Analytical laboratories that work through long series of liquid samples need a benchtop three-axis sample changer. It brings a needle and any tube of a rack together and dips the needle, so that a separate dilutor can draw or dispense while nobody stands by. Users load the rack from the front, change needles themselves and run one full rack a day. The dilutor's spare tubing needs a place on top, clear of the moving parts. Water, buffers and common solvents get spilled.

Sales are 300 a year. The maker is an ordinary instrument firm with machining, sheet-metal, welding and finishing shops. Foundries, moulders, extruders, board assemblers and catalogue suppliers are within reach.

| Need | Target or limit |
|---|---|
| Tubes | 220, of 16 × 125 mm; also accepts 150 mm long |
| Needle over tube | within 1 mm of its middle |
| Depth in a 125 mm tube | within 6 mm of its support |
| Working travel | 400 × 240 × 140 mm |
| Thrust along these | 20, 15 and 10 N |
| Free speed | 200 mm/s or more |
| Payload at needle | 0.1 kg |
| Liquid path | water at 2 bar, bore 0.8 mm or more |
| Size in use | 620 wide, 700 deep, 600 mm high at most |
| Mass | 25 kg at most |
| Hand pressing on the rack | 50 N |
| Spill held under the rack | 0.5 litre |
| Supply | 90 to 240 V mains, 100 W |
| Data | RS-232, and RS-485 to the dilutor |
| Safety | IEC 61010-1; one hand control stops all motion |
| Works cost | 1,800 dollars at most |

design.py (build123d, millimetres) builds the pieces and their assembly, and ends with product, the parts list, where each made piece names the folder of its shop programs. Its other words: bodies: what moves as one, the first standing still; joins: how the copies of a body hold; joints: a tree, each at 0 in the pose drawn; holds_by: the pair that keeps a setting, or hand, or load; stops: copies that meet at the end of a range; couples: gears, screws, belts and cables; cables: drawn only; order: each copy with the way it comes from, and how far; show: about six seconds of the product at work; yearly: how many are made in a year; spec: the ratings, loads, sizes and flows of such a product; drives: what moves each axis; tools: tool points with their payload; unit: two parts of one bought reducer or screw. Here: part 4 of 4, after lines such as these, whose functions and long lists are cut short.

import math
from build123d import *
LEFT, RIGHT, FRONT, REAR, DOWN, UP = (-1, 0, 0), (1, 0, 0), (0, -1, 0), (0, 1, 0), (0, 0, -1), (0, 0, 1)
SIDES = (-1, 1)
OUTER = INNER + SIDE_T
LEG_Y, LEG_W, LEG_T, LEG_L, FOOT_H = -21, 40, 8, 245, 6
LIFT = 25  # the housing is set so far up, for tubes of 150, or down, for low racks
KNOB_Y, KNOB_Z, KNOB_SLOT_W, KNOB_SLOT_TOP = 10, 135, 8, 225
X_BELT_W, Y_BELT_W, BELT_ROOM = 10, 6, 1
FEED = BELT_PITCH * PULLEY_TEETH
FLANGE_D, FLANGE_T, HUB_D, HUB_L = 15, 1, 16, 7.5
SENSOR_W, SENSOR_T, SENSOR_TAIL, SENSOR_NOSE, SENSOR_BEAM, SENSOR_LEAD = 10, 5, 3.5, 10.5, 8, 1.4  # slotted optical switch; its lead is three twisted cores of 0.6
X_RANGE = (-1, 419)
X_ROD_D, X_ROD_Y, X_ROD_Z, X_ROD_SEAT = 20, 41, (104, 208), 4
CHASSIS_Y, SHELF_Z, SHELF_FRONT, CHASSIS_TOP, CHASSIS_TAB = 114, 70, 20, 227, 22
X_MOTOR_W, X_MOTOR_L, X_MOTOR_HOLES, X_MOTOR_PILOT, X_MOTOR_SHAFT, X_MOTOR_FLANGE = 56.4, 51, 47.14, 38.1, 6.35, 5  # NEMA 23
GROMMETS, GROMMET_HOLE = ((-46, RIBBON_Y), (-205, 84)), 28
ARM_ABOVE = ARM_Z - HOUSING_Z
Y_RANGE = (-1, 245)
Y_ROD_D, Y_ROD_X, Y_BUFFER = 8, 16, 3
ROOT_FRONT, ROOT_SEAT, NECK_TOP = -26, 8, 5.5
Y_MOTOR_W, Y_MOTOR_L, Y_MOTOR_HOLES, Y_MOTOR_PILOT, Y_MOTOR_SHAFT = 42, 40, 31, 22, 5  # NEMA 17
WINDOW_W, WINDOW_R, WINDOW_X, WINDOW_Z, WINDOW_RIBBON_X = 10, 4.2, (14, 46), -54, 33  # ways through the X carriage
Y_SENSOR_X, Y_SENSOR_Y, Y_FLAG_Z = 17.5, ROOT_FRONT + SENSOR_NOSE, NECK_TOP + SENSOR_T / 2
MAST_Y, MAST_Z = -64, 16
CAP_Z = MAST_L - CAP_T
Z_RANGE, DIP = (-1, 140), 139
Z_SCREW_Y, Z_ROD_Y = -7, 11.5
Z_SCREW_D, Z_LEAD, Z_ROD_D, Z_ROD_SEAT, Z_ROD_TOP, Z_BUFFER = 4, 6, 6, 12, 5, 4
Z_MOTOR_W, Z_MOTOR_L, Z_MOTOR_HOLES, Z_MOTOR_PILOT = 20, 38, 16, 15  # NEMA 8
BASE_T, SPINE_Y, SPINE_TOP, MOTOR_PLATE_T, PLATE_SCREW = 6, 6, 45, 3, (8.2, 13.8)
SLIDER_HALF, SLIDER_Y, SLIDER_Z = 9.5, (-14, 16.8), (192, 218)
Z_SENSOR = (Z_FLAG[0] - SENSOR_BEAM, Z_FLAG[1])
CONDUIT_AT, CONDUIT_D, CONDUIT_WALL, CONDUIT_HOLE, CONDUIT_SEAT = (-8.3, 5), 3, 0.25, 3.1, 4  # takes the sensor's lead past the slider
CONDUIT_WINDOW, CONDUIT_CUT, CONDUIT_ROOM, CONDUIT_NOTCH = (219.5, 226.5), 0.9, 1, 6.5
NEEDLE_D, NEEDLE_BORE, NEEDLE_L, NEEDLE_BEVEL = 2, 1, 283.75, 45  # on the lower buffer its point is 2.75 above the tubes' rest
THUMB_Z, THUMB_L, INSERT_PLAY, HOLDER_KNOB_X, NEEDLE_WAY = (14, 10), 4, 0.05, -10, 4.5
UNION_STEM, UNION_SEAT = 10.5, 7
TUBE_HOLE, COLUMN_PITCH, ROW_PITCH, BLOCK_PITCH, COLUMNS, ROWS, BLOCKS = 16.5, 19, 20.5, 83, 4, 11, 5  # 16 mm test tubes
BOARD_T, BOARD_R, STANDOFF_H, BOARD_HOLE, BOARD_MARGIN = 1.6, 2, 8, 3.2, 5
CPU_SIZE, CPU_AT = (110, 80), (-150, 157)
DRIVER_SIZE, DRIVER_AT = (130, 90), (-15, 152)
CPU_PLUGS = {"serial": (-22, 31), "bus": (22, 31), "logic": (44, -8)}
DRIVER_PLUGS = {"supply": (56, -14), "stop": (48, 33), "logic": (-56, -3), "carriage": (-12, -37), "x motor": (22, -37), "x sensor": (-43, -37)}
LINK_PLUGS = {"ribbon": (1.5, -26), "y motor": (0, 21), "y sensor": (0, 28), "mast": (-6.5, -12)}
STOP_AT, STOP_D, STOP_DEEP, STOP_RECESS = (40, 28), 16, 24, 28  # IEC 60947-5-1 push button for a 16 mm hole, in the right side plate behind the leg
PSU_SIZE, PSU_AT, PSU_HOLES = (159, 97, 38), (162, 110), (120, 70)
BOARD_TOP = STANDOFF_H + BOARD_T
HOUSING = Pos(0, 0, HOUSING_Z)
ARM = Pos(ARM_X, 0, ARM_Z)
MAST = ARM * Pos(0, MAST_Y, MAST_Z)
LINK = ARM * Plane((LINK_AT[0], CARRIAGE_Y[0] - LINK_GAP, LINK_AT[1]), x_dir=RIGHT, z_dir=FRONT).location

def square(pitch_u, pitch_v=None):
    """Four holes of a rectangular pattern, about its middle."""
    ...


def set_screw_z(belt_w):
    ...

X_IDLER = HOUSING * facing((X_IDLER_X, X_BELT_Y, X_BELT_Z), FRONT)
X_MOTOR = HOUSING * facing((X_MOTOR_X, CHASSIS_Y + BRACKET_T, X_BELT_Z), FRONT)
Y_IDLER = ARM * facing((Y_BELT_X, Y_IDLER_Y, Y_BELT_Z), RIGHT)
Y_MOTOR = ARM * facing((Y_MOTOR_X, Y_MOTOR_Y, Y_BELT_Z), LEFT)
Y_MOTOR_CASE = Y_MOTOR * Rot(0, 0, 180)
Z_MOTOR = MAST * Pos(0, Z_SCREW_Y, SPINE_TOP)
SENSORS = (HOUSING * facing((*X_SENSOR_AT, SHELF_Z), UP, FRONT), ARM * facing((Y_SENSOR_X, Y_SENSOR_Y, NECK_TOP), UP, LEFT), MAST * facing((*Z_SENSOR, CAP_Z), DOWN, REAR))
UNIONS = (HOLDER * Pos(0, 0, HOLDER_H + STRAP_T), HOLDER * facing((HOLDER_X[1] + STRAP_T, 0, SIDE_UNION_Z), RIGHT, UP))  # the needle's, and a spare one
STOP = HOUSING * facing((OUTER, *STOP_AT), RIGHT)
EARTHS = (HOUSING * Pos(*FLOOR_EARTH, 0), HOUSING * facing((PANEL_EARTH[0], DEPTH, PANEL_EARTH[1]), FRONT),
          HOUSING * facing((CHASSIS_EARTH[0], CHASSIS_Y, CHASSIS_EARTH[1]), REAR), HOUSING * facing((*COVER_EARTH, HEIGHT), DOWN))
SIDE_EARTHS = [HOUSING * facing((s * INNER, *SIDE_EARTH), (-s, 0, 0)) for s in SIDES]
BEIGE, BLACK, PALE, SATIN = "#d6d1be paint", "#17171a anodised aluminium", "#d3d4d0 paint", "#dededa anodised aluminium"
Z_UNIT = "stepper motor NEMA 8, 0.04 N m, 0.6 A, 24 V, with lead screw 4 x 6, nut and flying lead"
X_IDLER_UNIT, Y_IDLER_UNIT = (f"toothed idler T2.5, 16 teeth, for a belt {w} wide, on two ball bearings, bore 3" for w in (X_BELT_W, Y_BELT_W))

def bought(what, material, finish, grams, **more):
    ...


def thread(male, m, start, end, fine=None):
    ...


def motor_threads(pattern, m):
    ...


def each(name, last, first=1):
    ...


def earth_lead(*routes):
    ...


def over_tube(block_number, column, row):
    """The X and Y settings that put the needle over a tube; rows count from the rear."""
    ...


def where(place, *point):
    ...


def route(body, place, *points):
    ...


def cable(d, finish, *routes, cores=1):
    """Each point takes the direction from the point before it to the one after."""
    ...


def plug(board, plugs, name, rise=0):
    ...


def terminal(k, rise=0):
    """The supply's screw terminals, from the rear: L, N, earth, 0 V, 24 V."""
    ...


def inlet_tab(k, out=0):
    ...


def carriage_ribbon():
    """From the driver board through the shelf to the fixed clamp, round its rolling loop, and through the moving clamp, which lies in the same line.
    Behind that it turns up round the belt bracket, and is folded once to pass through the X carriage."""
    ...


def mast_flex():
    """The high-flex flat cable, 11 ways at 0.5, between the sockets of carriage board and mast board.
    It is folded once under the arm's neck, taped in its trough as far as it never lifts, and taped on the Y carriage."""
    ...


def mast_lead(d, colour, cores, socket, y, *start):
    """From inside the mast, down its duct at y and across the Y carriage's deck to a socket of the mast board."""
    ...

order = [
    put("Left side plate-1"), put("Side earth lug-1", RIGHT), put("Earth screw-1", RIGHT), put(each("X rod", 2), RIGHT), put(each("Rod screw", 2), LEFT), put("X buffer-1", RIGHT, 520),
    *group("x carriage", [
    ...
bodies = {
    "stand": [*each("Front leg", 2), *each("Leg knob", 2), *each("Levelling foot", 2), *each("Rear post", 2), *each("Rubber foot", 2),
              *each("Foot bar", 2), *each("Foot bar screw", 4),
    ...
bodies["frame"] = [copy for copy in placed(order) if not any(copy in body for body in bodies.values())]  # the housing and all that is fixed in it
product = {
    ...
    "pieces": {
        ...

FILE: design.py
        "Z motor": bought(Z_UNIT, "steel", "black paint", 60, threads=motor_threads(Z_MOTOR_HOLES, 2)),
        "Lead screw": bought(Z_UNIT, "stainless steel", "stainless steel", 30),
        "Lead nut": bought(Z_UNIT, "acetal", "white plastic", 2),
        "X pulley": bought("toothed pulley T2.5, 16 teeth, for a belt 10 wide, bore 6.35", "aluminium", BLACK, 6,
                           threads=[thread(False, 3, *[(d / 2, 0, set_screw_z(X_BELT_W)) for d in (HUB_D, X_MOTOR_SHAFT)])]),
        "Y pulley": bought("toothed pulley T2.5, 16 teeth, for a belt 6 wide, bore 5", "aluminium", "aluminium", 6,
                           threads=[thread(False, 3, *[(d / 2, 0, set_screw_z(Y_BELT_W)) for d in (HUB_D, Y_MOTOR_SHAFT)])]),
        "X idler": bought(X_IDLER_UNIT, "aluminium", "aluminium", 4),
        "X idler hub": bought(X_IDLER_UNIT, "steel", "steel", 0.7),
        "Y idler": bought(Y_IDLER_UNIT, "aluminium", "aluminium", 3),
        "Y idler hub": bought(Y_IDLER_UNIT, "steel", "steel", 0.5),
        "X belt": bought("endless toothed belt T2.5 x 10, 950 long, steel cord", "rubber", "black rubber", 15),
        "Y belt": bought("toothed belt T2.5 x 6, 887.5 long, polyurethane with steel cord", "TPU", "#c07a45 plastic", 8),  # a cut length whose ends meet under the clamp, drawn closed
        "Ball bushing": bought("linear ball bushing KH2030", "steel", "steel", 33),
        "Y bush": bought("sintered bronze bush 8 x 10 x 12", "bronze", "bronze", 2.3),
        "Z bush": bought("sintered bronze bush 6 x 8 x 8", "bronze", "bronze", 1.2),
        "Screw bush": bought("sintered bronze bush 2 x 5 x 3", "bronze", "bronze", 0.3),
        "X buffer": bought("rubber buffer ring 20 x 30 x 3", "rubber", "black rubber", 1.4),
        "Y buffer": bought("rubber buffer ring 8 x 12 x 3", "rubber", "black rubber", 0.3),
        "Z buffer": bought("rubber buffer ring 6 x 9 x 4", "rubber", "black rubber", 0.2),
        "Grommet": bought("rubber grommet 24 x 28 x 2", "rubber", "black rubber", 2),
        "Ribbon clamp": bought("self-adhesive flat cable clamp for 16 ways", "PA6", "black plastic", 1.5),
        "Board spacer": bought("nylon spacer 3.2 x 6 x 4", "PA6", "black plastic", 0.1),
        "Home sensor": bought("slotted optical switch 5 V, gap 4, with lead", "PC", "black plastic", 2),
        "Power supply": bought("enclosed power supply, 88 to 264 V in, 24 V 4.5 A out, with terminal cover", "aluminium", "aluminium", 600,
                               threads=[thread(False, 3, (u, v, 0), (u, v, 6)) for u, v in square(*PSU_HOLES)]),
        "Mains inlet": bought("IEC C14 inlet 250 V with filter, two-pole switch and two fuses 5 x 20 T2A", "PA6", "black plastic", 90),
        "Stop button": bought("latching stop button 16 mm, one break contact 24 V 1 A", "PC", "#c0281e plastic", 9, threads=[thread(True, STOP_D, (0, 0, 0), (0, 0, -9), 1)]),
        "Stop button nut": bought("panel nut M16 x 1", "brass", "nickel", 3, threads=[thread(False, STOP_D, (0, 0, 0), (0, 0, 3), 1)]),
        **{name: bought("ring terminal M4", "brass", "tin", 0.6) for name in ("Earth lug", "Side earth lug")},
        "Leg knob": bought("knurled knob M5 x 10", "steel", "#6f7f8c plastic", 5, threads=[thread(True, 5, (0, 0, 0), (0, 0, -10))]),
        "Holder knob": bought("knurled knob M4 x 12", "steel", "#5c6f7c plastic", 3, threads=[thread(True, 4, (0, 0, 0), (0, 0, -12))]),
        "Thumb screw": bought("knurled thumb screw M3 x 4", "stainless steel", "stainless steel", 3, threads=[thread(True, 3, (0, 0, 0), (0, 0, -THUMB_L))]),
        "Levelling foot": bought("levelling foot 16, M4 x 10", "PA6", "#7d8a94 plastic", 3, threads=[thread(True, 4, (0, 0, 0), (0, 0, -10))]),
        "Union": bought("bulkhead union, barb 3 to tube 2", "stainless steel 316", "stainless steel", 3,
                        threads=[thread(True, 5, (0, 0, 0), (0, 0, -4.5)), thread(True, 4, (0, 0, -4.5), (0, 0, -UNION_STEM))]),
        "Ferrule nut": bought("compression nut, 6 across flats, with ferrule for tube 2", "bronze", "copper", 1.3, threads=[thread(False, 4, (0, 0, 3), (0, 0, 0))]),
    },
    "bodies": bodies,
    "joins": [
        *[[part, "Floor pan-1", "press"] for part in each("Wall nut", 4) + each("Wall flange nut", 4) + each("Peg nut", 2) + each("Floor nut", 4) + each("Standoff", 8) + ["Earth stud-1"]],
        *[[part, "Fascia-1", "press"] for part in each("Fascia nut", 4)],
        *[[part, "Top cover-1", "press"] for part in each("Strip nut", 3) + ["Earth stud-4"]],
        *[[part, "Rear panel-1", "press"] for part in each("Skirt nut", 3) + each("Post nut", 4) + ["Earth stud-2"]],
        *[[part, "Chassis-1", "press"] for part in each("X motor nut", 4) + ["Sensor nut-1", "Earth stud-3"]],
        *[[part, "Rack rest-1", "press"] for part in each("Rest nut", 3)],
        *[[part, "Chassis-1", "snap"] for part in each("Grommet", 2)],
        *[[f"Rubber foot-{k}", f"Rear post-{k}", "glue"] for k in (1, 2)],
        ["Ribbon clamp-1", "Chassis-1", "glue"],
        ["Ribbon clamp-2", "Belt bracket-1", "glue"],
        *[[part, "Ribbon trough-1", "press"] for part in each("Trough stud", 2)],
        ["X idler axle-1", "Idler fork-1", "press"],
        ["Y idler axle-1", "Arm tip-1", "press"],
        *[[part, "Mast base-1", "press"] for part in each("Motor plate pin", 2)],
        ["Lead conduit-1", "Motor plate-1", "glue"],
        *[[part, "X carriage-1", "press"] for part in each("Ball bushing", 3) + ["X flag-1"]],
        *[[part, "Y carriage-1", "press"] for part in each("Y bush", 3) + ["Y flag-1"]],
        *[[part, "Z slider-1", "press"] for part in each("Z bush", 2) + ["Z flag-1"]],
        *[[part, rod_copy, "press"] for name, count, rod_copy in (("X buffer", 2, "X rod-1"), ("Y buffer", 2, "Y rod-1"), ("Z buffer", 3, "Z rod-1")) for part in each(name, count)],
        *[[f"Tray pin-{k}", f"Tray bracket-{k}", "press"] for k in (1, 2)],
        ["Screw bush-1", "Mast cap-1", "press"],
        ["Lamp-1", "Carriage board-1", "solder"],
        ["Ferrule nut-1", "Needle-1", "crimp"],
        ["Ferrule nut-2", "Blanking pin-1", "crimp"],
        *[[part, "Front tray rail-1", "press"] for part in each("Locating pin", 5)],
        *[[part, "Rear tray rail-1", "press"] for part in each("Locating pin", 10, 6)],
        *[[part, "Tray-1", "glue"] for part in ("Front tray rail-1", "Rear tray rail-1", "Tray ledge-1")],
        ["Rack body-1", "Front tray rail-1", "rests"],
        ["Rack body-1", "Rear tray rail-1", "rests"],
    ],
    "joints": [
        # The height is set by hand, with the housing held up, and clamped by the two knobs and the posts' four screws
        {"name": "height", "type": "slide", "on": "stand", "moves": "frame", "at": where(HOUSING, -OUTER, LEG_Y, KNOB_Z), "axis": list(UP), "range": [-LIFT, LIFT],
         "holds_by": ["Front leg-1", "Left side plate-1"]},
        {"name": "x", "type": "slide", "on": "frame", "moves": "arm", "at": where(ARM, 0, X_ROD_Y, X_ROD_Z[0] - ARM_ABOVE), "axis": list(RIGHT), "range": list(X_RANGE)},
        {"name": "y", "type": "slide", "on": "arm", "moves": "mast", "at": where(ARM, -Y_ROD_X, MAST_Y, 0), "axis": list(FRONT), "range": list(Y_RANGE)},
        {"name": "z", "type": "slide", "on": "mast", "moves": "needle", "at": where(MAST, 0, Z_ROD_Y, sum(SLIDER_Z) / 2), "axis": list(DOWN), "range": list(Z_RANGE)},
        {"name": "x motor", "type": "hinge", "on": "frame", "moves": "x rotor", "at": where(X_MOTOR, 0, 0, 0), "axis": list(REAR)},
        {"name": "x idler", "type": "hinge", "on": "frame", "moves": "x idler", "at": where(X_IDLER, 0, 0, 0), "axis": list(REAR)},
        {"name": "y motor", "type": "hinge", "on": "arm", "moves": "y rotor", "at": where(Y_MOTOR, 0, 0, 0), "axis": list(RIGHT)},
        {"name": "y idler", "type": "hinge", "on": "arm", "moves": "y idler", "at": where(Y_IDLER, 0, 0, 0), "axis": list(RIGHT)},
        {"name": "z motor", "type": "hinge", "on": "mast", "moves": "z rotor", "at": where(Z_MOTOR, 0, 0, 0), "axis": list(UP)},
    ],
    "stops": [
        {"joint": "x", "at": X_RANGE[0], "between": ["X carriage-1", "X buffer-1"]},
        {"joint": "x", "at": X_RANGE[1], "between": ["X carriage-1", "X buffer-2"]},
        {"joint": "y", "at": Y_RANGE[0], "between": ["Y carriage-1", "Y buffer-1"]},
        {"joint": "y", "at": Y_RANGE[1], "between": ["Y carriage-1", "Y buffer-2"]},
        {"joint": "z", "at": Z_RANGE[0], "between": ["Z slider-1", "Z buffer-2"]},
        {"joint": "z", "at": Z_RANGE[1], "between": ["Z slider-1", "Z buffer-1"]},
        *[{"joint": "height", "at": s * LIFT, "between": ["Front leg-1", "Left side plate-1"]} for s in SIDES],
    ],
    "couples": [
        {"follows": "x motor", "drive": "x", "ratio": -360 / FEED, "between": ["X pulley-1", "X belt clamp-1"], "belt": "X belt-1"},
        {"follows": "x idler", "drive": "x motor", "between": ["X idler-1", "X pulley-1"], "belt": "X belt-1"},
        {"follows": "y motor", "drive": "y", "ratio": -360 / FEED, "between": ["Y pulley-1", "Y carriage-1"], "belt": "Y belt-1"},
        {"follows": "y idler", "drive": "y motor", "between": ["Y idler-1", "Y pulley-1"], "belt": "Y belt-1"},
        {"follows": "z motor", "drive": "z", "ratio": 360 / Z_LEAD, "between": ["Lead screw-1", "Lead nut-1"], "unit": True},
    ],
    # Peak is 0.7 of the holding torque, all that a turning stepper gives, through a belt of 40 mm a turn or a screw of 6 mm and 72 % efficiency; rated is under half of the holding torque.
    # Z pushes at 20 mm/s; at full speed it only carries the holder. At 9 N a tooth and cm, the X belt's clamp bears 63 N and each end of the Y belt 54 N.
    # Unpowered, holder and payload turn the Z motor with 1.4 mN m, under its detent torque of 2, and a relay shorts its windings.
    "drives": [
        {"joint": "x", "by": ["X motor-1", "X motor shaft-1"], "rated": 40, "peak": 60, "speed": 250, "brake": False},
        {"joint": "y", "by": ["Y motor-1", "Y motor shaft-1"], "rated": 25, "peak": 44, "speed": 250, "brake": False},
        {"joint": "z", "by": ["Z motor-1", "Lead screw-1"], "rated": 15, "peak": 21, "speed": 247, "brake": False},
    ],
    "tools": [{"on": "Needle-1", "at": where(UNIONS[0], 0, 0, -UNION_SEAT - NEEDLE_L), "payload_kg": 0.1}],
    # Mains, 90 to 240 V: inlet (filter, two-pole switch, two T2A fuses) to the supply; live and neutral are sleeved, and tied together at both ends.
    #   The incoming earth has a nut of its own on the rear panel's stud; leads run on to floor pan, supply, chassis, both side plates and cover. The coat is masked under each lug.
    # 24 V, 4.5 A: supply to the driver board, through its fuse and the stop relay to three chopper drivers (1.5 A each at most).
    #   The relay's coil runs through the stop button (own lead), which so cuts all three motors; it stays off until the processor restarts it.
    #   The button also resets the drivers at once, before any contact moves. A second relay then parts each Z winding from its driver and shorts it on itself.
    # 5 V, 0.5 A: converter on the driver board, to the processor board by the logic ribbon, to the sensors and to the lamp.
    # X motor, 1.5 A: driver A1, own lead. X sensor: own lead to the driver board, then the logic ribbon.
    # Y motor, 1 A, and Z motor, 0.6 A: drivers A2 and A3, by the carriage ribbon to the carriage board, then by a lead (Y) and by the flat cable, mast board and a lead (Z).
    # Y sensor (lead) and Z sensor (lead in its conduit, mast board, flat cable): to the carriage board, then by both ribbons to the processor. There are no brakes, encoders or fans.
    "cables": [
        *[cable(2.4, colour, route("frame", HOUSING, inlet_tab(k), inlet_tab(k, 8), (130 - 10 * k, terminal(k)[1], 56), terminal(k, 22), terminal(k))) for k, colour in enumerate(("brown plastic", "blue plastic"))],
        earth_lead((HOUSING, inlet_tab(2), inlet_tab(2, 8), (147, 140, 66), (137, 152, 68), (139, 184, 64)), (EARTHS[1], (20, 0, 5), (11, 0, 2.6))),
        earth_lead((EARTHS[1], (0, -11, 7.4), (0, -24, 9), (-4, -42, 16)), (EARTHS[0], (34, 1, 9), (22, 0, 3.5), (11, 0, 2.6))),
        earth_lead((EARTHS[0], (0, -11, 3.4), (0, -24, 5)), (HOUSING, (68, 130, 22), (76, terminal(2)[1], 36), terminal(2, 10), terminal(2))),
        earth_lead((EARTHS[1], (-11, 0, 8.2), (-22, 2, 12), (-28, 40, 34)), (EARTHS[2], (34, 40, 20), (26, 2, 7), (11, 0, 3.4))),
        earth_lead((EARTHS[2], (0, -11, 4.2), (-2, -22, 10), (-30, -12, 40), (0, 15, 62)), (EARTHS[3], (40, -20, 24), (26, 0, 6), (11, 0, 2.6))),
        earth_lead((EARTHS[2], (-11, 0, 5), (-26, 0, 8)), (HOUSING, (0, 150, 198), (-200, 184, 195)), (SIDE_EARTHS[0], (26, 0, 12), (20, 0, 4), (11, 0, 1.4))),
        earth_lead((EARTHS[2], (0, 11, 5.8), (2, 24, 10)), (HOUSING, (150, 160, 180), (205, 184, 192)), (SIDE_EARTHS[1], (26, 0, 12), (20, 0, 4), (11, 0, 1.4))),
        *[cable(2, colour, route("frame", HOUSING, terminal(k), terminal(k, 12), (72, terminal(k)[1] + 4, 44), (48, 126 + 4 * k - 12, 40), (DRIVER_AT[0] + DRIVER_PLUGS["supply"][0], 150 - 4 * k + 2, 28),
                                 (DRIVER_AT[0] + DRIVER_PLUGS["supply"][0], 150 - 4 * k + 2, BOARD_TOP))) for k, colour in ((3, "black plastic"), (4, "red plastic"))],
        cable(3.5, "black plastic", route("frame", STOP, (0, 0, -STOP_DEEP), (0, 0, -STOP_DEEP - 10)),
              route("frame", HOUSING, (150, 42, 36), (66, 50, 44), (42, 92, 52), (36, 165, 56), plug(DRIVER_AT, DRIVER_PLUGS, "stop", 25), plug(DRIVER_AT, DRIVER_PLUGS, "stop")), cores=2),
        cable(1, "grey plastic", route("frame", HOUSING, plug(DRIVER_AT, DRIVER_PLUGS, "logic"), plug(DRIVER_AT, DRIVER_PLUGS, "logic", 16), (-88, 149, 34), plug(CPU_AT, CPU_PLUGS, "logic", 16), plug(CPU_AT, CPU_PLUGS, "logic")), cores=14),
        cable(4, "black plastic", route("frame", HOUSING, plug(DRIVER_AT, DRIVER_PLUGS, "x motor"), plug(DRIVER_AT, DRIVER_PLUGS, "x motor", 25), (36, 128, 62), (170, 140, 84), (205, 156, 86)),
              route("frame", X_MOTOR, (0, -0.6 * X_MOTOR_W - 8, 7 - X_MOTOR_L), (0, -0.6 * X_MOTOR_W, 7 - X_MOTOR_L)), cores=4),
        cable(SENSOR_LEAD, "grey plastic", route("frame", SENSORS[0], (0, -SENSOR_TAIL, SENSOR_T / 2), (0, -SENSOR_TAIL - 4, SENSOR_T / 2)),
              route("frame", HOUSING, (-243, 50, 75), (-230, 70, 80), (*GROMMETS[1], SHELF_Z + 6), (*GROMMETS[1], SHELF_Z - 12), (-170, 92, 45), (-75, 105, 40), plug(DRIVER_AT, DRIVER_PLUGS, "x sensor", 18), plug(DRIVER_AT, DRIVER_PLUGS, "x sensor")), cores=3),
        carriage_ribbon(),
        cable(2.5, "black plastic", route("arm", Y_MOTOR_CASE, (0, -0.6 * Y_MOTOR_W, 7 - Y_MOTOR_L), (0, -0.6 * Y_MOTOR_W - 6, 7 - Y_MOTOR_L)),
              route("arm", ARM, (30, 78, -43), (20, 67, -48), (19, 56, WINDOW_Z + 1), (19, 24, WINDOW_Z + 1), (21, 14, -42), (27, 13, -22), (33, 13, -8), (36, 13, 6)), route("arm", LINK, (*LINK_PLUGS["y motor"], BOARD_T + 6)), cores=4),
        cable(SENSOR_LEAD, "grey plastic", route("arm", SENSORS[1], (0, -SENSOR_TAIL, SENSOR_T / 2), (0, -SENSOR_TAIL - 5, 0.2)),
              route("arm", ARM, (Y_SENSOR_X, -1, NECK_TOP - 1), (Y_SENSOR_X, 8, NECK_TOP - 0.9), (Y_SENSOR_X, 13, NECK_TOP + 2), (21, 15, 13), (28, 11, 21)), route("arm", LINK, (*LINK_PLUGS["y sensor"], BOARD_T + 6)), cores=3),
        mast_flex(),
        mast_lead(0.8, "black plastic", 4, "z motor", 4.8, (0, Z_SCREW_Y + Z_MOTOR_W / 2, 13), (-1, 4.5, 12), (-3, 4.6, 9)),
        mast_lead(SENSOR_LEAD, "grey plastic", 3, "z sensor", 2.5, (Z_SENSOR[0] - SENSOR_TAIL, Z_SENSOR[1], CAP_Z - SENSOR_T / 2), (-6.5, 2.7, 224), (-7.8, 4.3, 222),
                  *[(*CONDUIT_AT, z) for z in (CONDUIT_WINDOW[0] - 1, 212, 52, SPINE_TOP)], (CONDUIT_AT[0], 4.6, 36), (CONDUIT_AT[0], 4.6, 12), (-7, 4, 6.5), (-4.8, 3, 3.8)),
    ],
    "order": order,
    "show": [
        {"move": over_tube(0, 1, 2), "seconds": 0.6},
        {"move": {"z": DIP}, "seconds": 0.7},
        {"move": {"z": 0}, "seconds": 0.7},
        {"move": over_tube(BLOCKS - 1, COLUMNS - 1, ROWS - 1), "seconds": 1.6},
        {"move": {"z": DIP}, "seconds": 0.7},
        {"move": {"z": 0}, "seconds": 0.7},
        {"move": {"x": 0, "y": 0}, "seconds": 1.7},
    ],
    "spec": {
        "grams": 19200,
        "volts": 230,
        "watts": 100,
        "work": [{"drive": axis, "by": "motor", "out": axis, "travel": travel, "newtons": thrust, "rated": rated}
                 for axis, travel, thrust, rated in (("x", 400, 20, 40), ("y", 240, 15, 25), ("z", 140, 10, 15))],
        "flows": [{"of": "water", "bar": 2, "in": where(UNIONS[0], 0, 0, 12), "out": where(UNIONS[0], 0, 0, 1 - UNION_SEAT - NEEDLE_L), "bore": 0.8}],
    },
}
